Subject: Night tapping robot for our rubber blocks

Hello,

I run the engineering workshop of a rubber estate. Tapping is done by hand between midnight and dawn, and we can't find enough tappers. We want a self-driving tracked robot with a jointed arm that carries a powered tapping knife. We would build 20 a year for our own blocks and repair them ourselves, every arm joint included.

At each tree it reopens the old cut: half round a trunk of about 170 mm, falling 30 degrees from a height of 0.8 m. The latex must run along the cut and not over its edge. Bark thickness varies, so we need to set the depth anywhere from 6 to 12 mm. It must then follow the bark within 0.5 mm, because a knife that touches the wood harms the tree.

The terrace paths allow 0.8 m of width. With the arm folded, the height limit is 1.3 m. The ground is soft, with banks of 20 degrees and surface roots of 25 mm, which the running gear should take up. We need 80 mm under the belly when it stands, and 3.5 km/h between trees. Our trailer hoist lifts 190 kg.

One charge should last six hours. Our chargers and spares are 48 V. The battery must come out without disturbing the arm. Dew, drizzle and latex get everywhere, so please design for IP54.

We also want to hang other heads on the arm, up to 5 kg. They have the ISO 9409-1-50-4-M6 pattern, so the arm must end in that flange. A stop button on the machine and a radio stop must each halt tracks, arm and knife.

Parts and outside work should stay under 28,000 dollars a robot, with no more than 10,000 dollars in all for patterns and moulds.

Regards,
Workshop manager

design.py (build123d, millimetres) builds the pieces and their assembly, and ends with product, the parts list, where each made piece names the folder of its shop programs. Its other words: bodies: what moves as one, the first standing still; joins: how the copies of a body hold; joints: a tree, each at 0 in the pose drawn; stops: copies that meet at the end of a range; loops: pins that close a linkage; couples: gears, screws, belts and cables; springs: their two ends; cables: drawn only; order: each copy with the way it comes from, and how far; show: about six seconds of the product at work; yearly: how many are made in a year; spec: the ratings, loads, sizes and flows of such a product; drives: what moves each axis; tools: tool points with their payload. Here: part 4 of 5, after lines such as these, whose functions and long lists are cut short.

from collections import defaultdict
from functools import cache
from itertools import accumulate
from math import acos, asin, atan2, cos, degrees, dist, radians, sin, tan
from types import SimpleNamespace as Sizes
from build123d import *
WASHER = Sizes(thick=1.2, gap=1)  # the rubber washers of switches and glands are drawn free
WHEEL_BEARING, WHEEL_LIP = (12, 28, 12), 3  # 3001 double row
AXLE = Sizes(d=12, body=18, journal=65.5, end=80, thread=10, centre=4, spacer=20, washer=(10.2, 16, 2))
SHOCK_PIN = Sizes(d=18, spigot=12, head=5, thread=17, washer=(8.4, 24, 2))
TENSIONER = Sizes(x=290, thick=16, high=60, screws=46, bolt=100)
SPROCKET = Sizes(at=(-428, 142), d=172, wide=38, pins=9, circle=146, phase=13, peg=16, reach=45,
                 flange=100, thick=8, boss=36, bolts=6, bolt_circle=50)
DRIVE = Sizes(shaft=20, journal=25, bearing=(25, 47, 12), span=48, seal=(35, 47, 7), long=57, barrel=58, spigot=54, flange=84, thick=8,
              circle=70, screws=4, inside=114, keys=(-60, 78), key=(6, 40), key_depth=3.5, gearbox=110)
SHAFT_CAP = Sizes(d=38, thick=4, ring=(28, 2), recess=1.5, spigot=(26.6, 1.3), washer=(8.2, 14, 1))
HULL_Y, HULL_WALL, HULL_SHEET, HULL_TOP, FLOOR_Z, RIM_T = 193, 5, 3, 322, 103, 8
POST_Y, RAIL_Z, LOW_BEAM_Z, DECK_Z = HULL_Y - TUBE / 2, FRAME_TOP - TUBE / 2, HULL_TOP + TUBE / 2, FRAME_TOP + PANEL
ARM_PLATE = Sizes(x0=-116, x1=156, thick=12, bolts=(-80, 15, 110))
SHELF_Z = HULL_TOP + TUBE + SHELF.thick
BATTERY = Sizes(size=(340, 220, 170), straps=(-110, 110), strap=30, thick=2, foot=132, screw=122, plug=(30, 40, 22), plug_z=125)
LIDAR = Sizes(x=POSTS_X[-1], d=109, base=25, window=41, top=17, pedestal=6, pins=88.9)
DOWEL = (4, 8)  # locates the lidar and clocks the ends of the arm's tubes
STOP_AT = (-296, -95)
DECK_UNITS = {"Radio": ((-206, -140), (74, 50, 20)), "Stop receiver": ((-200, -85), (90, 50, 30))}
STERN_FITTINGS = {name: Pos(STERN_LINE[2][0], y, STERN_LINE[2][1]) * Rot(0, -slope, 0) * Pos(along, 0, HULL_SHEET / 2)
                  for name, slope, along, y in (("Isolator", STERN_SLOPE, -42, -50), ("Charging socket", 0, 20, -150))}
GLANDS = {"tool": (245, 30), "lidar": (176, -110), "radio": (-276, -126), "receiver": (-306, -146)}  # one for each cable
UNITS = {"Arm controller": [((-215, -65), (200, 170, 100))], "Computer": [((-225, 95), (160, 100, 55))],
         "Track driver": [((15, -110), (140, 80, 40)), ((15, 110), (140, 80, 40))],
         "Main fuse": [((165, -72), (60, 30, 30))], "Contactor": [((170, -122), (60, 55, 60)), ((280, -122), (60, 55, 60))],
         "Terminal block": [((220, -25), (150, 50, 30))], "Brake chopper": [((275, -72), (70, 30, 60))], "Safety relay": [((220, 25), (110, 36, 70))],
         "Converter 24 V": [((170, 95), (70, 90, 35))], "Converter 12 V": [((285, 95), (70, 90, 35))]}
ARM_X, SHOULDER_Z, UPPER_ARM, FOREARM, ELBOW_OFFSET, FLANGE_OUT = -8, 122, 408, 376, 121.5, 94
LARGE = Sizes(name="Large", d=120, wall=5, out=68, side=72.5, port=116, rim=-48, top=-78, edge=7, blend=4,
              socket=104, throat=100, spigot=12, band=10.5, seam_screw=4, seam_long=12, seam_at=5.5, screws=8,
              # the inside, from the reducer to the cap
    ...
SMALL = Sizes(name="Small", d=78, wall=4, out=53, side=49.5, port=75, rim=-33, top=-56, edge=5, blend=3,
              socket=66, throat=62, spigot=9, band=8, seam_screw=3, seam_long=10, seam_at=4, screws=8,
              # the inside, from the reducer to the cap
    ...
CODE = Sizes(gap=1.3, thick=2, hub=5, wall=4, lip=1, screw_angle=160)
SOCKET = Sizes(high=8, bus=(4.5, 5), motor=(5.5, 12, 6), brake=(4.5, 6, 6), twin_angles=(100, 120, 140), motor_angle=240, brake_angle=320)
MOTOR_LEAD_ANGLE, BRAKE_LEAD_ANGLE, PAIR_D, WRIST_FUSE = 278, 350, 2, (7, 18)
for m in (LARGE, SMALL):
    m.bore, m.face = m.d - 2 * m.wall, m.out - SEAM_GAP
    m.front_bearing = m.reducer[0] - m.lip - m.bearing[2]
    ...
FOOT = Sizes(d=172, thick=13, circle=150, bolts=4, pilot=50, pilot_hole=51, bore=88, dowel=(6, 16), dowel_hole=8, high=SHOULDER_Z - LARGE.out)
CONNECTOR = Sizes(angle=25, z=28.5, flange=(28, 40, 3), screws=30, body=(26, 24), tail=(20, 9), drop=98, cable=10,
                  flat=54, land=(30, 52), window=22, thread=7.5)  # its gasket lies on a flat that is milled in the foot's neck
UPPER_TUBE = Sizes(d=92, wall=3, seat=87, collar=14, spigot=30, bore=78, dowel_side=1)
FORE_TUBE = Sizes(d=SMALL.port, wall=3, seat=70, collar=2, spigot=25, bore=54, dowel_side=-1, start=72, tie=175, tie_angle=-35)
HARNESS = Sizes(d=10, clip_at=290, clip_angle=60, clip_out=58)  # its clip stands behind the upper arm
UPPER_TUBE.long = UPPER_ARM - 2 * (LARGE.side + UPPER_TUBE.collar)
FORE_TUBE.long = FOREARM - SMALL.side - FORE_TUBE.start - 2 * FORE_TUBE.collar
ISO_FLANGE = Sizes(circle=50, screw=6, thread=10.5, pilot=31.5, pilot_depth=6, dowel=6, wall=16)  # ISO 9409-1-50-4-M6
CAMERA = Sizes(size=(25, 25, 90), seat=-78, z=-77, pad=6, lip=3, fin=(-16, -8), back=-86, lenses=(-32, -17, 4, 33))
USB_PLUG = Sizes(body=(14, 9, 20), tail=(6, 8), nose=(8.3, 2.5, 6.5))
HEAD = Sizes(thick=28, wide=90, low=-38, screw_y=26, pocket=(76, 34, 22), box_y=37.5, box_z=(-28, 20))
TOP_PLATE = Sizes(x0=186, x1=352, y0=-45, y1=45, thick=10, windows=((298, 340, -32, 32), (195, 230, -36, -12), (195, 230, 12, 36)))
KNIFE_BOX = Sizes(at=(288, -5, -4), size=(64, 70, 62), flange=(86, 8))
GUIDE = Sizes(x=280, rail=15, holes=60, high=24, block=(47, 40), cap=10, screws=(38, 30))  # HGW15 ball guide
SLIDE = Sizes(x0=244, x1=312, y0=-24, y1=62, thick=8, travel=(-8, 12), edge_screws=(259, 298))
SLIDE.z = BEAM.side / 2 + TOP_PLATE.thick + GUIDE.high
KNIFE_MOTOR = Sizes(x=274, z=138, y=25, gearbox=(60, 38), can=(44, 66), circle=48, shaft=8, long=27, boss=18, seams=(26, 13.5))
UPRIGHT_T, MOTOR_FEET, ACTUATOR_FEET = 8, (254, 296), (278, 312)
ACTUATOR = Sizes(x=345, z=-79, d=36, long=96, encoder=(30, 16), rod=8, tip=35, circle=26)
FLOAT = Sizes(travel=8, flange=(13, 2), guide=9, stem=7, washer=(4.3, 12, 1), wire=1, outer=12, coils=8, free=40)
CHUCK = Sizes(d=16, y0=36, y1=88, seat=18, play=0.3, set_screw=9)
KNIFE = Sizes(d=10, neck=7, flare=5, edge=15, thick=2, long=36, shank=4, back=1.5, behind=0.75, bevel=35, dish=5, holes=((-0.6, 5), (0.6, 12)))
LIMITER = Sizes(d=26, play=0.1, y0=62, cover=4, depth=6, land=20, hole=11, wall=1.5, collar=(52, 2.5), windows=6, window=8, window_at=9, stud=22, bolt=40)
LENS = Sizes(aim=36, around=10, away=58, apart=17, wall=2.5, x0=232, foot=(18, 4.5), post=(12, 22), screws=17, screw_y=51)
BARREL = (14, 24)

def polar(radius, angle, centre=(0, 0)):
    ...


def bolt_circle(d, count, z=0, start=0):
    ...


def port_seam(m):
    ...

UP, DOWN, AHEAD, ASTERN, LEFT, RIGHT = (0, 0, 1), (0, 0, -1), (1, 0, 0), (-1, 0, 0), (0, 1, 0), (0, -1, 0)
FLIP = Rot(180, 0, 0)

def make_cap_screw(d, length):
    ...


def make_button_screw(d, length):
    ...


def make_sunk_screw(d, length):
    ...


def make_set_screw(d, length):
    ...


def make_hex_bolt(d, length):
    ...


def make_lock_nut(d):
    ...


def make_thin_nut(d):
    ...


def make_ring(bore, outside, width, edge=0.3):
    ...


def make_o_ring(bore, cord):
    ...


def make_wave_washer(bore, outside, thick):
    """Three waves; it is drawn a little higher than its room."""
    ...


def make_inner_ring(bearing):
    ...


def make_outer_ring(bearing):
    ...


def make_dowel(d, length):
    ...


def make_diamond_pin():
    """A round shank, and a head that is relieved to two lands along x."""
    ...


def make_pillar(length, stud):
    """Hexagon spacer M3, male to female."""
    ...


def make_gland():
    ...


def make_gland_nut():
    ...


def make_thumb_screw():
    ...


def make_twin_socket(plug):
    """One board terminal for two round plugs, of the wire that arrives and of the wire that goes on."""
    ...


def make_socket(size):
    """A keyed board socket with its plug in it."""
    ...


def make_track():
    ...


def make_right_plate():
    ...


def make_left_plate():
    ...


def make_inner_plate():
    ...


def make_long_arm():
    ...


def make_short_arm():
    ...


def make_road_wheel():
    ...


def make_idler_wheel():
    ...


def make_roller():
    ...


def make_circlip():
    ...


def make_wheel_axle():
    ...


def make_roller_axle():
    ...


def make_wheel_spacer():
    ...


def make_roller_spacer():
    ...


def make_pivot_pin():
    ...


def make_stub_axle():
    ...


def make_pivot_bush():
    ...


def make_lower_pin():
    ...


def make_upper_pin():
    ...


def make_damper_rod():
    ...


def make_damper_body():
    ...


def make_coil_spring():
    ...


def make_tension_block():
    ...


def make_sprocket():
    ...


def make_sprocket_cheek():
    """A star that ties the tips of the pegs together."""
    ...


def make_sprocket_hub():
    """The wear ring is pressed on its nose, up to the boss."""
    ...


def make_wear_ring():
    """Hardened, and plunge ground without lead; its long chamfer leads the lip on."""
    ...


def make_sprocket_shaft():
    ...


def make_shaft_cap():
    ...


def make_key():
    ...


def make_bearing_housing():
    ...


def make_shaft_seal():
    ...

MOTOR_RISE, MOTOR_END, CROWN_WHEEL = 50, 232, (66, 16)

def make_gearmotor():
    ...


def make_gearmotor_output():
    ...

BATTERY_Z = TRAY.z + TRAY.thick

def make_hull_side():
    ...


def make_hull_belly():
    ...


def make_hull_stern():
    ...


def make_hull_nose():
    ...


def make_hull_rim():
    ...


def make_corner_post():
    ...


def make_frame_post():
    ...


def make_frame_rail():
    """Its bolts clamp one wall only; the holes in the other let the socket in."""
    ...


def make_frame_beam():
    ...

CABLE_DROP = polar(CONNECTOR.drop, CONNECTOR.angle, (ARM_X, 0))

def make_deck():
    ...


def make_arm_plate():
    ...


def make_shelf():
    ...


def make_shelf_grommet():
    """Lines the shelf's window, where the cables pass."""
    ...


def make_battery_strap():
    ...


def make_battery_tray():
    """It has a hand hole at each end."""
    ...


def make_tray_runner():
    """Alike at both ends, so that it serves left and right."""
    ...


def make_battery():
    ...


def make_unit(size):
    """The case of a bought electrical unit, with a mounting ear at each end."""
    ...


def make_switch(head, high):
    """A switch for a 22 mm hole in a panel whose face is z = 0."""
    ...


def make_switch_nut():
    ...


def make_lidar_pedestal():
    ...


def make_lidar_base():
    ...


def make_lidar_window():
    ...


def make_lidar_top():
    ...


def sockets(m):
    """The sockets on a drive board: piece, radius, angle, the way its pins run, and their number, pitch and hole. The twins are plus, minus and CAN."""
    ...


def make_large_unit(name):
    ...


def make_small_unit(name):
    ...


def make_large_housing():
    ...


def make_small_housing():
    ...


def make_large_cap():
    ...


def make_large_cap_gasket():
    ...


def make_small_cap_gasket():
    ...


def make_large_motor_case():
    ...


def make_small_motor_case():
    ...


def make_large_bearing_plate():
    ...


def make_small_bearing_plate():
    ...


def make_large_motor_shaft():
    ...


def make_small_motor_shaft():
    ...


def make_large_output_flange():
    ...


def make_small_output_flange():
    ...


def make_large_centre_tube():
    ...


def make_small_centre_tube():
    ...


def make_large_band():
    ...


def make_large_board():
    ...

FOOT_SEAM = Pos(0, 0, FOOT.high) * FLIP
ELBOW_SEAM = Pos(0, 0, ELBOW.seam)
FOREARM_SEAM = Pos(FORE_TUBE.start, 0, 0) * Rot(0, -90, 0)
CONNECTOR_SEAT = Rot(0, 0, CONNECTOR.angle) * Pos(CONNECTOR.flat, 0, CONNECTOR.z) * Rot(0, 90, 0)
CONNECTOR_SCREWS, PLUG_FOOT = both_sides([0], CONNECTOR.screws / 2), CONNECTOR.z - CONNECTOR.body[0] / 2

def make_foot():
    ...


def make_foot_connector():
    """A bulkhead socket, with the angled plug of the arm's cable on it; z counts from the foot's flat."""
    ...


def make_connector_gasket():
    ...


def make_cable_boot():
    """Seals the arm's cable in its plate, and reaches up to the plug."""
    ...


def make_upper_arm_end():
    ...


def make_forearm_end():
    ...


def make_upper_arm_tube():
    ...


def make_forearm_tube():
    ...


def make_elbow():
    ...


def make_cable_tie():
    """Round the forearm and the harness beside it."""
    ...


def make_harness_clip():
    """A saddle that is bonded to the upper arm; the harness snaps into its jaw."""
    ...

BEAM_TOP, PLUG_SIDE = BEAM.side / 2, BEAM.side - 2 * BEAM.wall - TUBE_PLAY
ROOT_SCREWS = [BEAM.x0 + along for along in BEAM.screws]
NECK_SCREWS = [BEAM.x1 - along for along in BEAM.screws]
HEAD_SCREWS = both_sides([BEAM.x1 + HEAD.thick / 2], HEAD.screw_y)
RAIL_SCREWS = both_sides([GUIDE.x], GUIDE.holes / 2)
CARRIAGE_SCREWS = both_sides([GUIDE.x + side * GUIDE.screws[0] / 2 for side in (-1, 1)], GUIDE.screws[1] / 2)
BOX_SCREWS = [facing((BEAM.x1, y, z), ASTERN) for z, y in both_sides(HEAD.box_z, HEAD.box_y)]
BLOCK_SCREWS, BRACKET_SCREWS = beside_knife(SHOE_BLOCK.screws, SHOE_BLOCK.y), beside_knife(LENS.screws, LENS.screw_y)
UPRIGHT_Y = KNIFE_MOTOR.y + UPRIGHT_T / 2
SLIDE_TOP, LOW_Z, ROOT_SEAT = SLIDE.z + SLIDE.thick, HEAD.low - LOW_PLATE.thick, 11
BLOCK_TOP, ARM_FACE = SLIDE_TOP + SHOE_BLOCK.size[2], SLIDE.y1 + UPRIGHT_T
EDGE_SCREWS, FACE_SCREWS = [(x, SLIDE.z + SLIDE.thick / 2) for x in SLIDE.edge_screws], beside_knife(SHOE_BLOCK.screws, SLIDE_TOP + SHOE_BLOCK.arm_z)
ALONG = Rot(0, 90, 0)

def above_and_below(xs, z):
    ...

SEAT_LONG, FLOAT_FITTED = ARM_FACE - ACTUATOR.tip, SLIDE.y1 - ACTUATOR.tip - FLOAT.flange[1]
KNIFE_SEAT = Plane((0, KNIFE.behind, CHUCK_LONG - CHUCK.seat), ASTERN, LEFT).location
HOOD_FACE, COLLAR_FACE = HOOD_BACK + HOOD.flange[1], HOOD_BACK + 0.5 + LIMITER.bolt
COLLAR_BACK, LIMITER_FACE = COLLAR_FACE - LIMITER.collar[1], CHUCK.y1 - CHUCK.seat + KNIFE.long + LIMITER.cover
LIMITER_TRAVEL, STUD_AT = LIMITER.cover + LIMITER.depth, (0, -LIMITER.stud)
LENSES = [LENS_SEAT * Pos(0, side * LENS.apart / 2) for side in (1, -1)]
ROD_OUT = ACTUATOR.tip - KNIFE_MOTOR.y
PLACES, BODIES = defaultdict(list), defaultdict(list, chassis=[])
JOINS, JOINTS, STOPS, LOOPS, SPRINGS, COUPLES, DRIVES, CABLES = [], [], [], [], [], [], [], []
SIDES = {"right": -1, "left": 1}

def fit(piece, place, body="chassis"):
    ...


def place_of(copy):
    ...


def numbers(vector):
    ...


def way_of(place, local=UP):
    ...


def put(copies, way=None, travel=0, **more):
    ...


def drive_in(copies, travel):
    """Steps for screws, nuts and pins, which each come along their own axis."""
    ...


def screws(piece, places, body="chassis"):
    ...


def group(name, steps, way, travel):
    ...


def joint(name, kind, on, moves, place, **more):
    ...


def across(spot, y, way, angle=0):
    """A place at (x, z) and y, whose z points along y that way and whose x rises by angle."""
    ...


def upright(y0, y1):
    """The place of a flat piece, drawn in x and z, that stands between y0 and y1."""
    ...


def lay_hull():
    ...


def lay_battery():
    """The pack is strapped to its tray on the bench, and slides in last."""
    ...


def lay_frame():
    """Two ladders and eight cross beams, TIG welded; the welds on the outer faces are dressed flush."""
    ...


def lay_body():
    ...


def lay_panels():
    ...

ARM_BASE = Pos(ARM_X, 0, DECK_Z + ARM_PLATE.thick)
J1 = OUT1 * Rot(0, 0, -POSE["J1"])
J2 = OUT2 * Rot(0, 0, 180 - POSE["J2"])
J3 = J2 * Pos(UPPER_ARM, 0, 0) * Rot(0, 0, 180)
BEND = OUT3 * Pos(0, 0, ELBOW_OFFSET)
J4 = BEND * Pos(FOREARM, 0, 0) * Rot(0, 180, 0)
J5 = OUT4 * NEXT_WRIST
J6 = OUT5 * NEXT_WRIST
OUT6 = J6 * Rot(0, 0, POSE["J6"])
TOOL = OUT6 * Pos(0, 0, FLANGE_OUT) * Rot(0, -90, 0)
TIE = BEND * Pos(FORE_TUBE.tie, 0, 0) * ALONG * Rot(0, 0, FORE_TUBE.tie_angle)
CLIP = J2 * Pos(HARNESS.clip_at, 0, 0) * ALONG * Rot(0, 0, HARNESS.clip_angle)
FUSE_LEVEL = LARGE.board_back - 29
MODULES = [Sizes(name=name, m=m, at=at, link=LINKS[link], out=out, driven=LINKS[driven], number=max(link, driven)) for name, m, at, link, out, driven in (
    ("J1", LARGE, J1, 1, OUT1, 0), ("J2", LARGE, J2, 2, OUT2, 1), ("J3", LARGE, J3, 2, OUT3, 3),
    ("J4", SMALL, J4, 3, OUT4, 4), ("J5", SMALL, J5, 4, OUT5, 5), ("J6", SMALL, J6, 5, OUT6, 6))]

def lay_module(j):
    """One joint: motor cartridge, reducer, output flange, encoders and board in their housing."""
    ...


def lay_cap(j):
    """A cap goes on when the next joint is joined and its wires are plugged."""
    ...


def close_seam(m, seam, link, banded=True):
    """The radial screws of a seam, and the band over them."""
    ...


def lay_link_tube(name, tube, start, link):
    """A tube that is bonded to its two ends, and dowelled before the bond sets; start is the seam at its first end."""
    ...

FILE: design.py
def lay_arm():
    j1, j2, j3, j4, j5, j6 = MODULES
    by_output = lambda j: group(j.name, lay_module(j), way_of(j.at, DOWN), 25)
    sideways = lambda j: group(j.name, lay_module(j), way_of(j.at, ASTERN), 25) + close_seam(j.m, j.at * port_seam(j.m), j.link)
    inlet = ARM_BASE * CONNECTOR_SEAT
    foot = [put(fit("Foot", ARM_BASE)), *drive_in([fit("Connector gasket", inlet)], 40), *drive_in([fit("Foot connector", inlet)], 45),
            *screws("Bright screw M3x10", [inlet * Pos(*spot, WASHER.gap + CONNECTOR.flange[2]) for spot in CONNECTOR_SCREWS])]
    steps = group("foot", foot, UP, 20) + screws("Cap screw M8x25", [ARM_BASE * p for p in bolt_circle(FOOT.circle, FOOT.bolts, FOOT.thick, 45)])
    steps += by_output(j1) + close_seam(LARGE, ARM_BASE * FOOT_SEAM, "chassis")
    steps += by_output(j2) + close_seam(LARGE, J1 * port_seam(LARGE), j1.link) + lay_cap(j1)
    steps += lay_link_tube("Upper arm", UPPER_TUBE, J2 * port_seam(LARGE), j2.link) + close_seam(LARGE, J2 * port_seam(LARGE), j2.link) + sideways(j3)
    forearm = [put(fit("Elbow", BEND, j4.link)), *lay_link_tube("Forearm", FORE_TUBE, BEND * FOREARM_SEAM, j4.link), *close_seam(SMALL, BEND * FOREARM_SEAM, j4.link, False)]
    steps += group("forearm", forearm, way_of(BEND), 20) + close_seam(LARGE, BEND * ELBOW_SEAM, j4.link)
    steps += [put(fit("Cable tie", TIE, j4.link), in_place="tied"), put(fit("Harness clip", CLIP, j2.link), way_of(CLIP, AHEAD), 15)]
    JOINS.extend([["Cable tie-1", "Forearm tube-1", "tie"], ["Harness clip-1", "Upper arm tube-1", "glue"]])
    steps += group("wrist", lay_module(j4) + sideways(j5) + sideways(j6) + lay_cap(j4) + lay_cap(j5) + lay_cap(j6), way_of(J4, ASTERN), 25)
    steps += close_seam(SMALL, J4 * port_seam(SMALL), j4.link, False) + lay_cap(j2) + lay_cap(j3)
    seam = OUT6 * Pos(0, 0, SMALL.out)
    return steps + [put(fit("Tool flange", seam, "tool"), way_of(seam), 15)] + close_seam(SMALL, seam, "tool")

def lay_tool():
    ahead, left, up = (way_of(TOOL, way) for way in (AHEAD, LEFT, UP))
    right, down = way_of(TOOL, RIGHT), way_of(TOOL, DOWN)
    part = lambda piece, place=Pos(), body="tool": fit(piece, TOOL * place, body)
    bolts = lambda piece, places, body="tool": screws(piece, [TOOL * place for place in places], body)
    motor, actuator, rail_z = KNIFE_MOTOR, ACTUATOR, BEAM_TOP + TOP_PLATE.thick
    spindle, pusher = across((motor.x, motor.z), motor.y, 1), across((actuator.x, actuator.z), motor.y, 1)
    dowel = part("Flange dowel", ALONG * Pos(ISO_FLANGE.circle / 2, 0, -8))
    JOINS.append([dowel, "Tool flange-1", "press"])
    steps = [put(dowel, ahead, 10), put(part("Beam root"), ahead, 15), *bolts("Cap screw M6x20", [ALONG * p for p in bolt_circle(ISO_FLANGE.circle, 4, ROOT_SEAT, 45)]),
             put(part("Beam"), ahead, 35), *bolts("Button screw M5x12", above_and_below(ROOT_SCREWS, BEAM_TOP)),
             put(part("Head block"), ahead, 35), *bolts("Button screw M5x12", above_and_below(NECK_SCREWS, BEAM_TOP)[2:])]
    steps += [put(part("Knife controller"), ahead, 10)]
    steps += [put(part("Bright screw M5x35", place), path=[[-37 * v for v in ahead], [place.position.Y * v for v in left]]) for place in BOX_SCREWS]
    feed = [part("Feed actuator", pusher), part("Feed actuator rod", pusher, "feed rod")]
    under = [put(part("Bottom plate", Pos(0, 0, LOW_Z))), put(part("Actuator plate", upright(motor.y, motor.y + UPRIGHT_T)), down, 10),
             *bolts("Sunk screw M4x16", [Pos(x, UPRIGHT_Y, HEAD.low) for x in ACTUATOR_FEET])]
    steps += group("tool underside", under, down, 20) + bolts("Button screw M5x16", [Pos(*spot, LOW_Z) * FLIP for spot in HEAD_SCREWS])
    steps += [put([*feed, part("Feed encoder", pusher)], right, 45), *bolts("Button screw M4x16", [pusher * Pos(side * actuator.circle / 2, 0, UPRIGHT_T) for side in (-1, 1)])]
    steps += [put(part("Top plate", Pos(0, 0, BEAM_TOP)), up, 10), *bolts("Sunk screw M5x20", [Pos(*spot, rail_z) for spot in [(x, 0) for x in NECK_SCREWS] + HEAD_SCREWS])]
    guide = Pos(GUIDE.x, 0, rail_z)
    wipers = [part("Guide wiper", guide * Pos(0, side * (GUIDE.block[1] + GUIDE.cap) / 2), "knife slide") for side in (-1, 1)]
    steps += [put(part("Guide rail", guide), up, 10), *bolts("Cap screw M4x20", [Pos(*spot, rail_z + GUIDE.rail - 5) for spot in RAIL_SCREWS]),
              put([part("Guide carriage", guide, "knife slide"), *wipers], right, 80)]
    slid = lambda piece, place: part(piece, place, "knife slide")
    slide = [put(slid("Slide plate", Pos(0, 0, SLIDE.z))), put([slid("Motor plate", upright(motor.y, motor.y + UPRIGHT_T)), slid("Shoe block", Pos())], up, 10),
             *bolts("Sunk screw M4x16", [Pos(*spot, SLIDE.z) * FLIP for spot in [(x, UPRIGHT_Y) for x in MOTOR_FEET] + BLOCK_SCREWS], "knife slide")]
    steps += group("knife slide", slide, up, 15) + bolts("Cap screw M5x16", [Pos(*spot, SLIDE_TOP) for spot in CARRIAGE_SCREWS], "knife slide")
    on_rod = lambda out: pusher * Pos(0, 0, ROD_OUT + out)
    seat, spring, washer = (part(piece, on_rod(out), "feed rod") for piece, out in (("Spring seat", 0), ("Float spring", FLOAT.flange[1]), ("Float washer", SEAT_LONG)))
    arm = slid("Feed arm", upright(SLIDE.y1, ARM_FACE))
    steps += [put(seat, left, 10), put(spring, left, 40), put(arm, left, 12), *bolts("Button screw M4x16", [across(spot, ARM_FACE, 1) for spot in EDGE_SCREWS + FACE_SCREWS], "knife slide"),
              put(washer, left, 5), *bolts("Cap screw M4x45", [on_rod(SEAT_LONG + FLOAT.washer[2])], "feed rod")]
    on_spindle = lambda y, spot=(0, 0): spindle * Pos(*spot, y - motor.y)
    engine, chuck = [slid("Knife motor", spindle), part("Knife motor shaft", spindle, "knife")], on_spindle(CHUCK.y0)
    steps += [put(engine, right, 35), put(slid("Knife hood", on_spindle(0)), left, 30),
              *bolts("Button screw M4x20", [on_spindle(HOOD_FACE) * p for p in bolt_circle(motor.circle, 4, 0, 45)], "knife slide")]
    bracket, barrels = slid("Lens bracket", Pos()), [slid(piece, lens) for piece, lens in zip(("Knife camera", "Lamp"), LENSES)]
    JOINS.extend([barrel, bracket, "glue"] for barrel in barrels)  # bedded in silicone
    steps += group("lenses", [put(bracket), *drive_in(barrels, 30)], left, 60)
    steps += bolts("Button screw M4x12", [Pos(*spot, BLOCK_TOP + LENS.foot[1]) for spot in BRACKET_SCREWS], "knife slide")
    cutter_head = [put(part("Chuck", chuck, "knife")), *drive_in([part("Knife", chuck * KNIFE_SEAT, "knife")], 10),
                   *bolts("Button screw M3x8", [chuck * KNIFE_SEAT * Pos(*hole, KNIFE.thick) for hole in KNIFE.holes], "knife")]
    steps += group("knife", cutter_head, left, 50) + drive_in([part("Set screw", chuck * Pos(motor.shaft / 2 - 1 + 4, 0, CHUCK.set_screw) * ALONG, "knife")], 12)
    nose, coil = part("Depth limiter", on_spindle(0), "depth limiter"), slid("Limiter spring", on_spindle(HOOD_FACE))
    stop_bolt, stop_face = slid("Stop bolt", on_spindle(COLLAR_FACE, STUD_AT)), COLLAR_BACK - LIMITER_TRAVEL
    nuts = [slid("Thin nut M4", on_spindle(y, STUD_AT)) for y in (stop_face - 2, stop_face - 4, HOOD_FACE)]  # stop, its lock, and the bolt's lock
    guard = [put(nose), put(stop_bolt, left, LIMITER.bolt + 2), *[put(nut, right, 30) for nut in nuts]]
    steps += [put(coil, left, 70), *group("depth limiter", guard, left, 75)]
    joint("depth limiter", "slide", "knife slide", "depth limiter", TOOL * on_spindle(COLLAR_BACK), range=[-LIMITER_TRAVEL, 0])
    STOPS.extend({"joint": "depth limiter", "at": end, "between": [copy, nose]} for end, copy in ((-LIMITER_TRAVEL, nuts[0]), (0, stop_bolt)))
    SPRINGS.append({"copy": coil, "from": ["knife slide", numbers(place_of(coil).position)], "to": ["depth limiter", numbers((TOOL * on_spindle(COLLAR_BACK)).position)]})
    joint("knife feed", "slide", "tool", "feed rod", TOOL * pusher, range=list(SLIDE.travel))
    joint("knife float", "slide", "feed rod", "knife slide", TOOL * on_rod(SEAT_LONG - UPRIGHT_T / 2), range=[-FLOAT.travel, 0])
    STOPS.extend({"joint": "knife float", "at": end, "between": [copy, arm]} for end, copy in ((-FLOAT.travel, seat), (0, washer)))
    SPRINGS.append({"copy": spring, "from": ["feed rod", numbers(place_of(spring).position)], "to": ["knife slide", numbers((place_of(spring) * Pos(0, 0, FLOAT_FITTED)).position)]})
    joint("knife", "hinge", "knife slide", "knife", TOOL * spindle)
    DRIVES.append({"joint": "knife feed", "by": feed, "rated": 100, "peak": 200, "speed": 20})
    DRIVES.append({"joint": "knife", "by": engine, "rated": 0.2, "peak": 0.65, "speed": 18000})
    return steps


# Screws without a lock nut are set with medium threadlocker, which also seals those that pass through the hull.
# The stub axles, bearing housings, arm plate and foot are bedded in a flange sealant, which isn't drawn
ORDER = lay_hull() + lay_frame() + lay_body() + lay_arm() + lay_tool() + lay_battery() + lay_panels()


# ---------------------------------------------------------------- cables
def run(body, place, corners, radius):
    """Points and directions along straight runs through corners, which are rounded to radius."""
    spots = [(place * Pos(*corner)).position for corner in corners]
    ways = [(b - a).normalized() for a, b in zip(spots, spots[1:])]
    points = [(spots[0], ways[0])]
    for spot, before, after in zip(spots[1:], ways, ways[1:]):
        back = radius * tan(radians(before.get_angle(after)) / 2)
        points += [(spot - before * back, before), (spot + after * back, after)]
    points.append((spots[-1], ways[-1]))
    return [[body, numbers(spot), numbers(way)] for k, (spot, way) in enumerate(points) if k == 0 or (spot - points[k - 1][0]).length > 0.3]


def backward(points):
    return [[body, spot, [-v for v in way]] for body, spot, way in points[::-1]]


def flowing(*stretches):
    """Points and directions of a cable that hangs in curves through the spots of each (body, place, spots)."""
    points = [(body, (place * Pos(*spot)).position) for body, place, spots in stretches for spot in spots]
    ways = [(b[1] - a[1]).normalized() for a, b in zip(points, points[1:])]
    return [[body, numbers(spot), numbers((before + after).normalized())] for (body, spot), before, after in zip(points, ways[:1] + ways, ways + ways[-1:])]


def cable(d, points, finish="black rubber"):
    CABLES.append({"d": d, "finish": finish, "through": points})


def bus_wires(m):
    """Plus, minus and CAN pair: diameter, finish, place across the bundle, and the angle of the socket and the radius of its two plugs."""
    plugs = [(m.twins_at - pitch / 2, m.twins_at + pitch / 2) for pitch in (m.plug[1], m.plug[1], SOCKET.bus[1])]
    return [Sizes(d=d, finish=finish, aside=k * (m.wire + 0.05), angle=angle, inner=inner, outer=outer) for d, finish, k, angle, (inner, outer)
            in zip((m.wire, m.wire, PAIR_D), ("red rubber", "black rubber", "blue rubber"), (1, 0, -1), SOCKET.twin_angles, plugs)]


def by_port(j, w):
    """From a joint's board, down beside its motor and out through its side port."""
    m, radius = j.m, 3.1 * j.m.wire
    plug, top, beside = polar(w.outer, w.angle), m.board_back - SOCKET.high, m.board / 2 + m.wire / 2 + 0.4
    return run(j.link, j.at, [(*plug, top), (*plug, top - radius), (beside, w.aside, top - radius), (beside, w.aside, 0), (beside + radius + 1, w.aside, 0)], radius)


def by_tube(j, w, onward, level=None):
    """From a joint's board, through its centre tube to its output; the wires lie side by side along the y of the place onward."""
    m, top = j.m, j.m.board_back - SOCKET.high
    plug, level = polar(w.inner, w.angle), level or top - 4.2 * m.wire
    spot = [w.aside * v for v in way_of(j.at.inverse() * onward, LEFT)[:2]]
    over = [(*plug, top), (*plug, level), (*spot, level), (*spot, m.tube_end - 2)]
    return run(j.link, j.at, over, 3.1 * w.d) + run(j.driven, j.at, [(*spot, m.face - 10), (*spot, m.face + m.web)], 0)[1:]


def over_edge(j, d, finish, start, z, angle, socket):
    """A lead from that radius and z, out to the board's edge at that angle, and over it to its socket."""
    m, radius, edge = j.m, 3.05 * d, j.m.board / 2 + d / 2 + 0.4
    bend, top, plug = z - radius * tan(radians(22.5)), m.board_back - SOCKET.motor[2], polar(*socket[1:3])
    corners = [(*polar(r, angle), height) for r, height in ((start, z), (start, bend), (edge, bend - edge + start), (edge, top - radius))]
    cable(d, run(j.link, j.at, [*corners, (*plug, top - radius), (*plug, top)], radius), finish)


def lay_bus():
    """The arm's wires, from the foot's connector to the last joint; each is threaded by itself, with its plugs on."""
    j1, j2, j3, j4, j5, j6 = MODULES
    inlet = ARM_BASE * Rot(0, 0, CONNECTOR.angle)
    for k, (big, thin) in enumerate(zip(bus_wires(LARGE), bus_wires(SMALL))):
        foot = run("chassis", inlet, [(CONNECTOR.flat - CONNECTOR.tail[1], big.aside, CONNECTOR.z), (0, big.aside, CONNECTOR.z), (0, big.aside, CONNECTOR.z + 12)], 11)
        twist = run(j2.link, J2, [(UPPER_ARM / 2 - 1, 0, big.aside), (UPPER_ARM / 2, 0, big.aside)], 0)[1:]
        for points in (foot + backward(by_tube(j1, big, inlet)), by_port(j1, big) + backward(by_tube(j2, big, J1)), by_port(j2, big) + twist + backward(by_port(j3, big))):
            cable(big.d, points, big.finish)
        elbow = run(j4.link, BEND, [(0, thin.aside, -40), (0, thin.aside, 0), (FORE_TUBE.start, thin.aside, 0)], 35)
        fused = Sizes(**{**vars(thin), "inner": big.inner})
        forearm = by_tube(j3, fused, BEND, FUSE_LEVEL if k == 0 else None) + elbow + backward(by_port(j4, thin))
        lengths = [forearm[:3], forearm[3:]] if k == 0 else [forearm]  # the plus wire has the wrist's fuse in it
        for points in (*lengths, by_tube(j4, thin, J5) + backward(by_port(j5, thin)), by_tube(j5, thin, J6) + backward(by_port(j6, thin))):
            cable(thin.d, points, thin.finish)
    for j in MODULES:
        m, (motor, holding) = j.m, sockets(j.m)[3:]
        over_edge(j, m.lead[1], "red rubber", m.lead[0], m.stator[2], MOTOR_LEAD_ANGLE, motor)
        over_edge(j, PAIR_D, "blue rubber", (m.brake[0] + m.case) / 4, m.pillar_foot, BRAKE_LEAD_ANGLE, holding)


lay_bus()


def on_unit(name, dx=0, dy=0, copy=0):
    (x, y), size = UNITS[name][copy]
    return x + dx, y + dy, SHELF_Z + size[2]


def wire(d, *corners, finish="black rubber"):
    cable(d, run("chassis", Pos(), corners, 3.2 * d), finish)


def arch(d, start, end, height, finish="black rubber"):
    wire(d, start, (*start[:2], height), (*end[:2], height), end, finish=finish)


def pair(d, start, end, height):
    """A red and a black lead side by side."""
    aside = (Vector(*end[:2]) - Vector(*start[:2])).normalized().cross(Vector(UP)) * (d + 1) / 2
    for shift, finish in ((aside, "red rubber"), (-aside, "black rubber")):
        arch(d, tuple(Vector(start) + shift), tuple(Vector(end) + shift), height, finish)


def lay_cables():
    power, bus, loop = "red rubber", "blue rubber", "yellow rubber"
    terminal = lambda k, row: on_unit("Terminal block", 22 * k - 66, 14 * row)
    arch(CONNECTOR.cable, on_unit("Arm controller", 70, 65), (*CABLE_DROP, DECK_Z + ARM_PLATE.thick + PLUG_FOOT), 490)
    over_pack = BATTERY_Z + BATTERY.size[2] + 10
    for side, end, height, finish in ((-1, on_unit("Main fuse", -18), 425, power), (1, terminal(0, 1), 436, "black rubber")):
        pole = (BATTERY.size[0] / 2 + BATTERY.plug[0] / 2, 9 * side, BATTERY_Z + BATTERY.plug_z + BATTERY.plug[2])
        wire(7, pole, (*pole[:2], over_pack), (55, pole[1], over_pack), (55, pole[1], height), (*end[:2], height), end, finish=finish)
    for name, d, dx, y, end, height, finish in (
            ("Isolator", 7, 5, -30, on_unit("Main fuse", 18), 440, power), ("Isolator", 7, -5, -20, terminal(0, 0), 415, power),
            ("Charging socket", 4, 5, 22, terminal(1, 0), 462, power), ("Charging socket", 4, -5, 14, terminal(2, 0), 468, "black rubber")):
        fitting = lambda *spot: tuple((STERN_FITTINGS[name] * Pos(*spot)).position)
        if name == "Isolator":
            start = [fitting(0, -dx, -36), fitting(0, -dx, -56), (-290, y, fitting(0, 0, -56)[2])]
        else:
            start = [fitting(dx, 9, -26), (fitting(dx, 0, 0)[0], y, fitting(0, 0, -26)[2]), (-290, y, fitting(0, 0, -26)[2])]
        wire(d, *start, (-220, y, over_pack), (20 + 2 * dx, y, over_pack), (20 + 2 * dx, y, height), (*end[:2], height), end, finish=finish)
    contactor = lambda copy, dx=0, dy=0: on_unit("Contactor", dx, dy, copy)
    for start, end, height in ((terminal(1, -1), contactor(0, -16), 450), (contactor(0, 16), contactor(1, -16), 445), (contactor(1, 16), terminal(6, -1), 445)):
        arch(7, start, end, height, power)
    pair(5, terminal(4, -1), on_unit("Brake chopper", 15), 436)
    pair(4, terminal(3, -1), on_unit("Arm controller", 70, -40), 484)
    pair(3, terminal(4, 1), on_unit("Converter 24 V", 0, -25), 436)
    pair(3, terminal(1, 1), on_unit("Converter 12 V", 0, -25), 441)
    pair(3, on_unit("Converter 12 V", 0, 25), on_unit("Computer", 60, 30), 456)
    relay = lambda k, row: on_unit("Safety relay", 15 * k - 45, 10 * row)
    for side in SIDES.values():
        for k, dx, height in ((0, -4, 468), (1, 4, 476)):
            arch(3, (STOP_AT[0] + dx, STOP_AT[1] + 4 * side, DECK_Z - 36), relay(k, side), height, loop)
    for d, k, row, end, height in ((4, 2, -1, contactor(0, 0, 16), 460), (4, 3, -1, contactor(1, 0, 16), 460), (4, 6, -1, terminal(6, 0), 448),
                                   (3, 4, -1, on_unit("Track driver", 30, 20), 454), (3, 2, 1, on_unit("Track driver", 30, -20, 1), 454),
                                   (3, 3, 1, on_unit("Arm controller", 40, 70), 480), (3, 4, 1, on_unit("Computer", 65, 10), 464),
                                   # the tool's plus, out to an instant contact and back to its harness
                                   (3, 6, 0, on_unit("Converter 24 V", 30, 8), 450), (3, 6, 1, on_unit("Converter 24 V", 30, 20), 450)):
        arch(d, relay(k, row), end, height, loop)
    arch(4, on_unit("Computer", -20, -35), on_unit("Arm controller", -30, 60), 476, bus)
    for copy, side in enumerate(SIDES.values()):
        driver = lambda dx, dy: on_unit("Track driver", dx, side * dy, copy)
        pair(5, terminal(2 + 3 * copy, side), driver(50, 0), 432 + 12 * copy)
        arch(3, on_unit("Computer", 65, 10 * copy - 30), driver(10, 20), 466 + 6 * copy, bus)
        for d, dx, y, z, finish in ((10, -35, 40, over_pack, power), (4, -15, 49, over_pack + 10, bus)):
            start, plug = driver(dx, 0), (SPROCKET.at[0] + MOTOR_END - 70 - 4 * d, side * (HULL_Y - DRIVE.gearbox / 2), SPROCKET.at[1] + MOTOR_RISE + 40)
            wire(d, start, (*start[:2], 432), (start[0], side * y, 432), (start[0], side * y, z), (-150, side * y, z), (*plug[:2], z), plug, finish=finish)
    lidar_in, radio_in, receiver_in = (GLANDS[name] for name in ("lidar", "radio", "receiver"))
    start, plug = on_unit("Computer", 40, 0), (LIDAR.x - LIDAR.d / 2 - 16, 0, DECK_Z + LIDAR.pedestal + LIDAR.base / 2)
    slack = [(*lidar_in, DECK_Z + 46), (160, -62, DECK_Z + 46), (168, -34, DECK_Z + 12), (205, -14, DECK_Z + 26), (240, 0, plug[2])]
    cable(7, run("chassis", Pos(), [start, (*start[:2], 474), (*lidar_in, 474), *slack, plug], 21))
    (radio_x, radio_y), (long, _, _) = DECK_UNITS["Radio"]
    start, plug = on_unit("Computer", -60, -30), (radio_x - long / 2, radio_y - 5, DECK_Z + 9)
    down = (plug[0] - 14, plug[1])
    wire(4, start, (*start[:2], 484), (*radio_in, 484), (*radio_in, DECK_Z + 38), (*down, DECK_Z + 38), (*down, plug[2]), plug, finish="white rubber")
    start, mouth = relay(5, 1), (*receiver_in, DECK_Z + 25)
    slack = [(-312, -154, 572), (-332, -182, 567), (-347, -203, 542), (-349, -206, 516), (-335, -205, 500), (-312, -204, 496), (-279, -204, 504), (-243, -204, 520),
             (-213, -202, 539), (-196, -180, 556), (-190, -140, 559), (-190, -110, 555)]
    cable(4, run("chassis", Pos(), [start, (*start[:2], 492), (*receiver_in, 492), mouth], 13) + flowing(("chassis", Pos(), [mouth, *slack]))[1:], "grey rubber")
    arch(4, on_unit("Computer", 20, 20), on_unit("Converter 24 V", -20, 0), 446, bus)


lay_cables()


def lay_harness():
    """The tool's harness runs outside the arm and ends at the knife controller; gland, clip and tie hold it, with a loop between each two."""
    start, (x, y) = on_unit("Converter 24 V", 10, 0), GLANDS["tool"]
    box = lambda dx, dy, dz: (KNIFE_BOX.at[0] + dx, KNIFE_BOX.at[1] + dy, HEAD.low + dz)
    side = -KNIFE_BOX.size[1] / 2
    inside = run("chassis", Pos(), [start, (*start[:2], 460), (x, y, 460), (x, y, DECK_Z + 30)], 32)
    loop = [(-78, -65, -40), (-55, -89, -86), (-18, -125, -150), (32, -156, -189), (102, -189, -203), (165, -201, -176), (231, -199, -115),
            (276, -191, -56), (297, -165, -5), (295, -115, 4), box(6, side - 30, 40), box(6, side, 40)]
    held = lambda radius: [(radius, 0, z) for z in (-10, 10)]
    cable(HARNESS.d, inside + flowing(
        ("chassis", Pos(), [(x, y, DECK_Z + 30), (x, y, DECK_Z + 70), (228, 58, 665)]),
        # The loop behind the upper arm reaches round it when the arm turns to the tree
        ("upper arm", J2, [(50, 10, -150), (100, 100, -215), (165, 140, -180), (230, 60, -50)]), ("upper arm", CLIP, held(HARNESS.clip_out)),
        ("upper arm", J3, [(75, -62, -27), (40, -68, -8), (0, -69, 8), (-48, -48, 5), (-68, 0, 8), (-48, 48, 14), (0, 69, 22), (45, 60, 45)]),
        ("forearm", BEND, [(95, 20, -48), (135, -15, -42)]), ("forearm", TIE, held((FORE_TUBE.d + HARNESS.d) / 2)), ("forearm", BEND, [(230, -38, -23), (300, -42, -15)]),
        ("forearm", J4, [(40, -45, 30), (-5, -47, 42), (-42, -22, 48), (-42, 25, 58)]),
        ("wrist 1", J5, [(28, 42, 5), (10, 45, 35), (-12, 45, 50)]),
        ("tool", TOOL, loop))[1:])
    motor_end = KNIFE_MOTOR.y - KNIFE_MOTOR.gearbox[1] - KNIFE_MOTOR.can[1]
    for dx, finish in ((-15, "red rubber"), (15, "black rubber")):
        cable(3, flowing(("tool", TOOL, [box(dx, side, 54), box(dx, side - 25, 56), (300 + dx, -125, 60)]),
                         ("knife slide", TOOL, [(KNIFE_MOTOR.x + dx + 14, -122, 122), (KNIFE_MOTOR.x + dx, motor_end - 18, KNIFE_MOTOR.z), (KNIFE_MOTOR.x + dx, motor_end, KNIFE_MOTOR.z)])), finish)
    tail = KNIFE_MOTOR.y - ACTUATOR.long - ACTUATOR.encoder[1]
    for dx, finish in ((-5, "red rubber"), (5, "white rubber")):
        x = ACTUATOR.x + dx
        cable(3, flowing(("tool", TOOL, [box(16 + dx, side, 12), box(16 + dx, side - 30, 10), (x - 20, -108, -45), (x - 4, tail - 28, ACTUATOR.z + 6), (x, tail - 12, ACTUATOR.z), (x, tail, ACTUATOR.z)])), finish)
    far = KNIFE_BOX.size[1] / 2
    for lens, dz, slack in zip(LENSES, (44, 36), ([(265, 64, 11), (232, 58, 48), (210, 30, 87), (204, 9, 125)], [(265, 63, 1), (226, 56, 42), (212, 27, 75), (208, 9, 109)])):
        back = [tuple((lens * Pos(0, 0, BARREL[1] + along)).position) for along in (8, 0)]
        cable(3, flowing(("tool", TOOL, [box(-14, far, dz), box(-14, far + 8, dz), slack[0]]), ("knife slide", TOOL, [*slack[1:], *back])))
    plug = (CAMERA.seat - CAMERA.size[0] / 2, 0, CAMERA.z + CAMERA.size[2] / 2 + USB_PLUG.body[2] + USB_PLUG.tail[1])
    cable(4, flowing(("wrist 2", J6, [plug, (plug[0], 0, plug[2] + 6), (-86, -4, 28), (-66, -25, 32), (-41, -42, -50), (-15, -44, -68), (14, -42, -66), (32, -44, -47), (42, -52, -25)]),
                     ("tool", TOOL, loop[:1])))


lay_harness()

if __name__ == "__main__":
    assembly = Compound(children=[
        *[place * make_hull_belly() for place in PLACES["Hull belly"]],  # Hull belly
        *[place * make_hull_stern() for place in PLACES["Hull stern"]],  # Hull stern
        *[place * make_hull_nose() for place in PLACES["Hull nose"]],  # Hull nose
        *[place * make_hull_rim() for place in PLACES["Hull rim"]],  # Hull rim
        *[place * make_hull_side() for place in PLACES["Hull side"]],  # Hull side
        *[place * make_dowel(5, 35) for place in PLACES["Floor stud"]],  # Floor stud
        *[place * make_ring(22, 28, WASHER.thick, 0.1) for place in PLACES["Switch washer"]],  # Switch washer
        *[place * make_switch(34, 30) for place in PLACES["Isolator"]],  # Isolator
        *[place * make_switch_nut() for place in PLACES["Switch nut"]],  # Switch nut
        *[place * make_switch(32, 20) for place in PLACES["Charging socket"]],  # Charging socket
        *[place * make_inner_plate() for place in PLACES["Inner plate"]],  # Inner plate
        *[place * make_pivot_pin() for place in PLACES["Pivot pin"]],  # Pivot pin
        *[place * make_stub_axle() for place in PLACES["Stub axle"]],  # Stub axle
        *[place * make_upper_pin() for place in PLACES["Upper pin"]],  # Upper pin
        *[place * make_ring(*SHOCK_PIN.washer, 0.1) for place in PLACES["Pin washer"]],  # Pin washer
        *[place * make_tension_block() for place in PLACES["Tension block"]],  # Tension block
        *[place * make_thin_nut(8) for place in PLACES["Thin nut M8"]],  # Thin nut M8
        *[place * make_hex_bolt(8, TENSIONER.bolt) for place in PLACES["Tension bolt"]],  # Tension bolt
        *[place * make_roller_axle() for place in PLACES["Roller axle"]],  # Roller axle
        *[place * make_button_screw(8, 20) for place in PLACES["Button screw M8x20"]],  # Button screw M8x20
        *[place * make_button_screw(5, 20) for place in PLACES["Button screw M5x20"]],  # Button screw M5x20
        *[place * make_long_arm() for place in PLACES["Long arm"]],  # Long arm
        *[place * make_pivot_bush() for place in PLACES["Pivot bush"]],  # Pivot bush
        *[place * make_sunk_screw(8, 20) for place in PLACES["Sunk screw M8x20"]],  # Sunk screw M8x20
        *[place * make_wheel_axle() for place in PLACES["Wheel axle"]],  # Wheel axle
        *[place * make_lower_pin() for place in PLACES["Lower pin"]],  # Lower pin
        *[place * make_damper_rod() for place in PLACES["Damper rod"]],  # Damper rod
        *[place * make_damper_body() for place in PLACES["Damper body"]],  # Damper body
        *[place * make_coil_spring() for place in PLACES["Coil spring"]],  # Coil spring
        *[place * make_damper_rod() for place in PLACES["Front damper rod"]],  # Front damper rod
        *[place * make_damper_body() for place in PLACES["Front damper body"]],  # Front damper body
        *[place * make_coil_spring() for place in PLACES["Front coil spring"]],  # Front coil spring
        *[place * make_short_arm() for place in PLACES["Short arm"]],  # Short arm
        *[place * make_right_plate() for place in PLACES["Right plate"]],  # Right plate
        *[place * make_sunk_screw(12, 30) for place in PLACES["Sunk screw M12x30"]],  # Sunk screw M12x30
        *[place * make_sunk_screw(12, 30) for place in PLACES["Stub screw M12x30"]],  # Stub screw M12x30
        *[place * make_wheel_spacer() for place in PLACES["Wheel spacer"]],  # Wheel spacer
        *[place * make_road_wheel() for place in PLACES["Road wheel"]],  # Road wheel
        *[place * make_inner_ring(WHEEL_BEARING) for place in PLACES["Wheel bearing inner ring"]],  # Wheel bearing inner ring
        *[place * make_outer_ring(WHEEL_BEARING) for place in PLACES["Wheel bearing outer ring"]],  # Wheel bearing outer ring
        *[place * make_circlip() for place in PLACES["Circlip"]],  # Circlip
        *[place * make_ring(*AXLE.washer, 0.1) for place in PLACES["Axle washer"]],  # Axle washer
        *[place * make_lock_nut(10) for place in PLACES["Lock nut M10"]],  # Lock nut M10
        *[place * make_roller_spacer() for place in PLACES["Roller spacer"]],  # Roller spacer
        *[place * make_roller() for place in PLACES["Roller"]],  # Roller
        *[place * make_idler_wheel() for place in PLACES["Idler wheel"]],  # Idler wheel
        *[place * make_cap_screw(6, 12) for place in PLACES["Cap screw M6x12"]],  # Cap screw M6x12
        *[place * make_gearmotor() for place in PLACES["Track gearmotor"]],  # Track gearmotor
        *[place * make_gearmotor_output() for place in PLACES["Track gearmotor output"]],  # Track gearmotor output
        *[place * make_bearing_housing() for place in PLACES["Bearing housing"]],  # Bearing housing
        *[place * make_sprocket_shaft() for place in PLACES["Sprocket shaft"]],  # Sprocket shaft
        *[place * make_inner_ring(DRIVE.bearing) for place in PLACES["Sprocket bearing inner ring"]],  # Sprocket bearing inner ring
        *[place * make_outer_ring(DRIVE.bearing) for place in PLACES["Sprocket bearing outer ring"]],  # Sprocket bearing outer ring
        *[place * make_key() for place in PLACES["Key"]],  # Key
        *[place * make_shaft_seal() for place in PLACES["Shaft seal"]],  # Shaft seal
        *[place * make_sprocket_hub() for place in PLACES["Sprocket hub"]],  # Sprocket hub
        *[place * make_wear_ring() for place in PLACES["Wear ring"]],  # Wear ring
        *[place * make_sprocket() for place in PLACES["Sprocket"]],  # Sprocket
        *[place * make_cap_screw(6, 20) for place in PLACES["Bright screw M6x20"]],  # Bright screw M6x20
        *[place * make_sprocket_cheek() for place in PLACES["Sprocket cheek"]],  # Sprocket cheek
        *[place * make_button_screw(5, 10) for place in PLACES["Button screw M5x10"]],  # Button screw M5x10
        *[place * make_shaft_cap() for place in PLACES["Shaft cap"]],  # Shaft cap
        *[place * make_o_ring(*SHAFT_CAP.ring) for place in PLACES["Cap O-ring"]],  # Cap O-ring
        *[place * make_ring(*SHAFT_CAP.washer, 0.1) for place in PLACES["Sealing washer"]],  # Sealing washer
        *[place * make_button_screw(8, 25) for place in PLACES["Button screw M8x25"]],  # Button screw M8x25
        *[place * make_cap_screw(6, 25) for place in PLACES["Cap screw M6x25"]],  # Cap screw M6x25
        *[place * make_track() for place in PLACES["Track"]],  # Track
        *[place * make_left_plate() for place in PLACES["Left plate"]],  # Left plate
        *[place * make_tray_runner() for place in PLACES["Tray runner"]],  # Tray runner
        *[place * make_battery_tray() for place in PLACES["Battery tray"]],  # Battery tray
        *[place * make_dowel(5, 12) for place in PLACES["Tray stud"]],  # Tray stud
        *[place * make_thumb_screw() for place in PLACES["Thumb screw"]],  # Thumb screw
        *[place * make_battery_strap() for place in PLACES["Battery strap"]],  # Battery strap
        *[place * make_battery() for place in PLACES["Battery"]],  # Battery
        *[place * make_lock_nut(5) for place in PLACES["Lock nut M5"]],  # Lock nut M5
        *[place * make_frame_beam() for place in PLACES["Frame beam"]],  # Frame beam
        *[place * make_frame_rail() for place in PLACES["Frame rail"]],  # Frame rail
        *[place * make_corner_post() for place in PLACES["Corner post"]],  # Corner post
        *[place * make_frame_post() for place in PLACES["Frame post"]],  # Frame post
        *[place * make_cap_screw(8, 12) for place in PLACES["Cap screw M8x12"]],  # Cap screw M8x12
        *[place * make_shelf() for place in PLACES["Shelf"]],  # Shelf
        *[place * make_unit(UNITS["Arm controller"][0][1]) for place in PLACES["Arm controller"]],  # Arm controller
        *[place * make_unit(UNITS["Computer"][0][1]) for place in PLACES["Computer"]],  # Computer
        *[place * make_unit(UNITS["Track driver"][0][1]) for place in PLACES["Track driver"]],  # Track driver
        *[place * make_unit(UNITS["Main fuse"][0][1]) for place in PLACES["Main fuse"]],  # Main fuse
        *[place * make_unit(UNITS["Contactor"][0][1]) for place in PLACES["Contactor"]],  # Contactor
        *[place * make_unit(UNITS["Terminal block"][0][1]) for place in PLACES["Terminal block"]],  # Terminal block
        *[place * make_unit(UNITS["Brake chopper"][0][1]) for place in PLACES["Brake chopper"]],  # Brake chopper
        *[place * make_unit(UNITS["Safety relay"][0][1]) for place in PLACES["Safety relay"]],  # Safety relay
        *[place * make_unit(UNITS["Converter 24 V"][0][1]) for place in PLACES["Converter 24 V"]],  # Converter 24 V
        *[place * make_unit(UNITS["Converter 12 V"][0][1]) for place in PLACES["Converter 12 V"]],  # Converter 12 V
        *[place * make_button_screw(4, 6) for place in PLACES["Button screw M4x6"]],  # Button screw M4x6
        *[place * make_shelf_grommet() for place in PLACES["Shelf grommet"]],  # Shelf grommet
        *[place * make_button_screw(4, 10) for place in PLACES["Button screw M4x10"]],  # Button screw M4x10
        *[place * make_deck() for place in PLACES["Deck"]],  # Deck
        *[place * make_ring(16, 19, WASHER.thick, 0.1) for place in PLACES["Gland washer"]],  # Gland washer
        *[place * make_gland() for place in PLACES["Cable gland"]],  # Cable gland
        *[place * make_switch(40, 32) for place in PLACES["Stop button"]],  # Stop button
        *[place * make_unit(DECK_UNITS["Radio"][1]) for place in PLACES["Radio"]],  # Radio
        *[place * make_unit(DECK_UNITS["Stop receiver"][1]) for place in PLACES["Stop receiver"]],  # Stop receiver
        *[place * make_gland_nut() for place in PLACES["Gland nut"]],  # Gland nut
        *[place * make_button_screw(4, 12) for place in PLACES["Button screw M4x12"]],  # Button screw M4x12
        *[place * make_lock_nut(4) for place in PLACES["Lock nut M4"]],  # Lock nut M4
        *[place * make_button_screw(4, 6) for place in PLACES["Panel screw M4x6"]],  # Panel screw M4x6
        *[place * make_arm_plate() for place in PLACES["Arm plate"]],  # Arm plate

        *[place * make_dowel(*FOOT.dowel) for place in PLACES["Foot dowel"]],  # Foot dowel
        *[place * make_dowel(*DOWEL) for place in PLACES["Dowel"]],  # Dowel
        *[place * make_diamond_pin() for place in PLACES["Diamond pin"]],  # Diamond pin
        *[place * make_cable_boot() for place in PLACES["Cable boot"]],  # Cable boot
        *[place * make_sunk_screw(8, 30) for place in PLACES["Sunk screw M8x30"]],  # Sunk screw M8x30
        *[place * make_lock_nut(8) for place in PLACES["Lock nut M8"]],  # Lock nut M8
        *[place * make_lidar_base() for place in PLACES["Lidar base"]],  # Lidar base
        *[place * make_lidar_window() for place in PLACES["Lidar window"]],  # Lidar window
        *[place * make_lidar_top() for place in PLACES["Lidar top"]],  # Lidar top
        *[place * make_lidar_pedestal() for place in PLACES["Lidar pedestal"]],  # Lidar pedestal
        *[place * make_sunk_screw(6.35, 12.7) for place in PLACES["Tripod screw"]],  # Tripod screw
        *[place * make_foot() for place in PLACES["Foot"]],  # Foot
        *[place * make_foot_connector() for place in PLACES["Foot connector"]],  # Foot connector
        *[place * make_connector_gasket() for place in PLACES["Connector gasket"]],  # Connector gasket
        *[place * make_cap_screw(3, 10) for place in PLACES["Bright screw M3x10"]],  # Bright screw M3x10
        *[place * make_cap_screw(8, 25) for place in PLACES["Cap screw M8x25"]],  # Cap screw M8x25
        *[place * make_large_housing() for place in PLACES["Large housing"]],  # Large housing
        *[place * make_large_motor_case() for place in PLACES["Large motor case"]],  # Large motor case
        *[place * make_large_unit("stator") for place in PLACES["Large stator"]],  # Large stator
        *[place * make_large_bearing_plate() for place in PLACES["Large bearing plate"]],  # Large bearing plate
        *[place * make_large_unit("brake") for place in PLACES["Large brake"]],  # Large brake
        *[place * make_large_motor_shaft() for place in PLACES["Large motor shaft"]],  # Large motor shaft
        *[place * make_large_unit("rotor") for place in PLACES["Large rotor"]],  # Large rotor
        *[place * make_large_unit("brake disc") for place in PLACES["Large brake disc"]],  # Large brake disc
        *[place * make_large_unit("motor encoder") for place in PLACES["Large motor encoder"]],  # Large motor encoder
        *[place * make_large_unit("wave generator") for place in PLACES["Large wave generator"]],  # Large wave generator
        *[place * make_inner_ring(LARGE.bearing) for place in PLACES["Large bearing inner ring"]],  # Large bearing inner ring
        *[place * make_outer_ring(LARGE.bearing) for place in PLACES["Large bearing outer ring"]],  # Large bearing outer ring
        *[place * make_large_unit("flexspline") for place in PLACES["Large flexspline"]],  # Large flexspline
        *[place * make_large_unit("seal") for place in PLACES["Large seal"]],  # Large seal
        *[place * make_wave_washer(*LARGE.wave) for place in PLACES["Large wave washer"]],  # Large wave washer
        *[place * make_large_unit("rigid ring") for place in PLACES["Large rigid ring"]],  # Large rigid ring
        *[place * make_large_output_flange() for place in PLACES["Large output flange"]],  # Large output flange
        *[place * make_large_centre_tube() for place in PLACES["Large centre tube"]],  # Large centre tube
        *[place * make_large_unit("output encoder") for place in PLACES["Large output encoder"]],  # Large output encoder
        *[place * make_large_unit("tube liner") for place in PLACES["Large tube liner"]],  # Large tube liner
        *[place * make_large_unit("tube bush") for place in PLACES["Large tube bush"]],  # Large tube bush
        *[place * make_large_cap_gasket() for place in PLACES["Large cap gasket"]],  # Large cap gasket
        *[place * make_large_board() for place in PLACES["Large board"]],  # Large board
        *[place * make_twin_socket(LARGE.plug) for place in PLACES["Large power socket"]],  # Large power socket
        *[place * make_twin_socket(SOCKET.bus) for place in PLACES["Bus socket"]],  # Bus socket
        *[place * make_socket(SOCKET.motor) for place in PLACES["Motor socket"]],  # Motor socket
        *[place * make_socket(SOCKET.brake) for place in PLACES["Brake socket"]],  # Brake socket
        *[place * make_set_screw(3, CODE.wall) for place in PLACES["Encoder screw"]],  # Encoder screw
        *[place * make_ring(SMALL.wire, *WRIST_FUSE) for place in PLACES["Wrist fuse"]],  # Wrist fuse
        *[place * make_pillar(LARGE.pillar, 16) for place in PLACES["Long pillar"]],  # Long pillar
        *[place * make_pillar(SMALL.pillar, 12) for place in PLACES["Short pillar"]],  # Short pillar
        *[place * make_cap_screw(4, 30) for place in PLACES["Cap screw M4x30"]],  # Cap screw M4x30
        *[place * make_cap_screw(4, 12) for place in PLACES["Cap screw M4x12"]],  # Cap screw M4x12
        *[place * make_large_cap() for place in PLACES["Large cap"]],  # Large cap
        *[place * make_cap_screw(3, 10) for place in PLACES["Cap screw M3x10"]],  # Cap screw M3x10
        *[place * make_sunk_screw(4, 12) for place in PLACES["Seam screw M4x12"]],  # Seam screw M4x12
        *[place * make_large_band() for place in PLACES["Large band"]],  # Large band
        *[place * make_upper_arm_end() for place in PLACES["Upper arm end"]],  # Upper arm end
        *[place * make_upper_arm_tube() for place in PLACES["Upper arm tube"]],  # Upper arm tube
        *[place * make_elbow() for place in PLACES["Elbow"]],  # Elbow
        *[place * make_forearm_end() for place in PLACES["Forearm end"]],  # Forearm end
        *[place * make_forearm_tube() for place in PLACES["Forearm tube"]],  # Forearm tube
        *[place * make_sunk_screw(3, 10) for place in PLACES["Forearm screw M3x10"]],  # Forearm screw M3x10
        *[place * make_cable_tie() for place in PLACES["Cable tie"]],  # Cable tie
        *[place * make_harness_clip() for place in PLACES["Harness clip"]],  # Harness clip
        *[place * make_small_housing() for place in PLACES["Small housing"]],  # Small housing
        *[place * make_small_motor_case() for place in PLACES["Small motor case"]],  # Small motor case
        *[place * make_small_unit("stator") for place in PLACES["Small stator"]],  # Small stator
        *[place * make_small_bearing_plate() for place in PLACES["Small bearing plate"]],  # Small bearing plate
        *[place * make_small_unit("brake") for place in PLACES["Small brake"]],  # Small brake
        *[place * make_small_motor_shaft() for place in PLACES["Small motor shaft"]],  # Small motor shaft
        *[place * make_small_unit("rotor") for place in PLACES["Small rotor"]],  # Small rotor
        *[place * make_small_unit("brake disc") for place in PLACES["Small brake disc"]],  # Small brake disc
        *[place * make_small_unit("motor encoder") for place in PLACES["Small motor encoder"]],  # Small motor encoder
        *[place * make_small_unit("wave generator") for place in PLACES["Small wave generator"]],  # Small wave generator
        *[place * make_inner_ring(SMALL.bearing) for place in PLACES["Small bearing inner ring"]],  # Small bearing inner ring
        *[place * make_outer_ring(SMALL.bearing) for place in PLACES["Small bearing outer ring"]],  # Small bearing outer ring
        *[place * make_small_unit("flexspline") for place in PLACES["Small flexspline"]],  # Small flexspline
        *[place * make_small_unit("seal") for place in PLACES["Small seal"]],  # Small seal
        *[place * make_wave_washer(*SMALL.wave) for place in PLACES["Small wave washer"]],  # Small wave washer
        *[place * make_small_unit("rigid ring") for place in PLACES["Small rigid ring"]],  # Small rigid ring
        *[place * make_small_output_flange() for place in PLACES["Small output flange"]],  # Small output flange
        *[place * make_small_centre_tube() for place in PLACES["Small centre tube"]],  # Small centre tube
        *[place * make_small_unit("output encoder") for place in PLACES["Small output encoder"]],  # Small output encoder
        *[place * make_small_unit("tube liner") for place in PLACES["Small tube liner"]],  # Small tube liner
        *[place * make_small_unit("tube bush") for place in PLACES["Small tube bush"]],  # Small tube bush
        *[place * make_small_cap_gasket() for place in PLACES["Small cap gasket"]],  # Small cap gasket
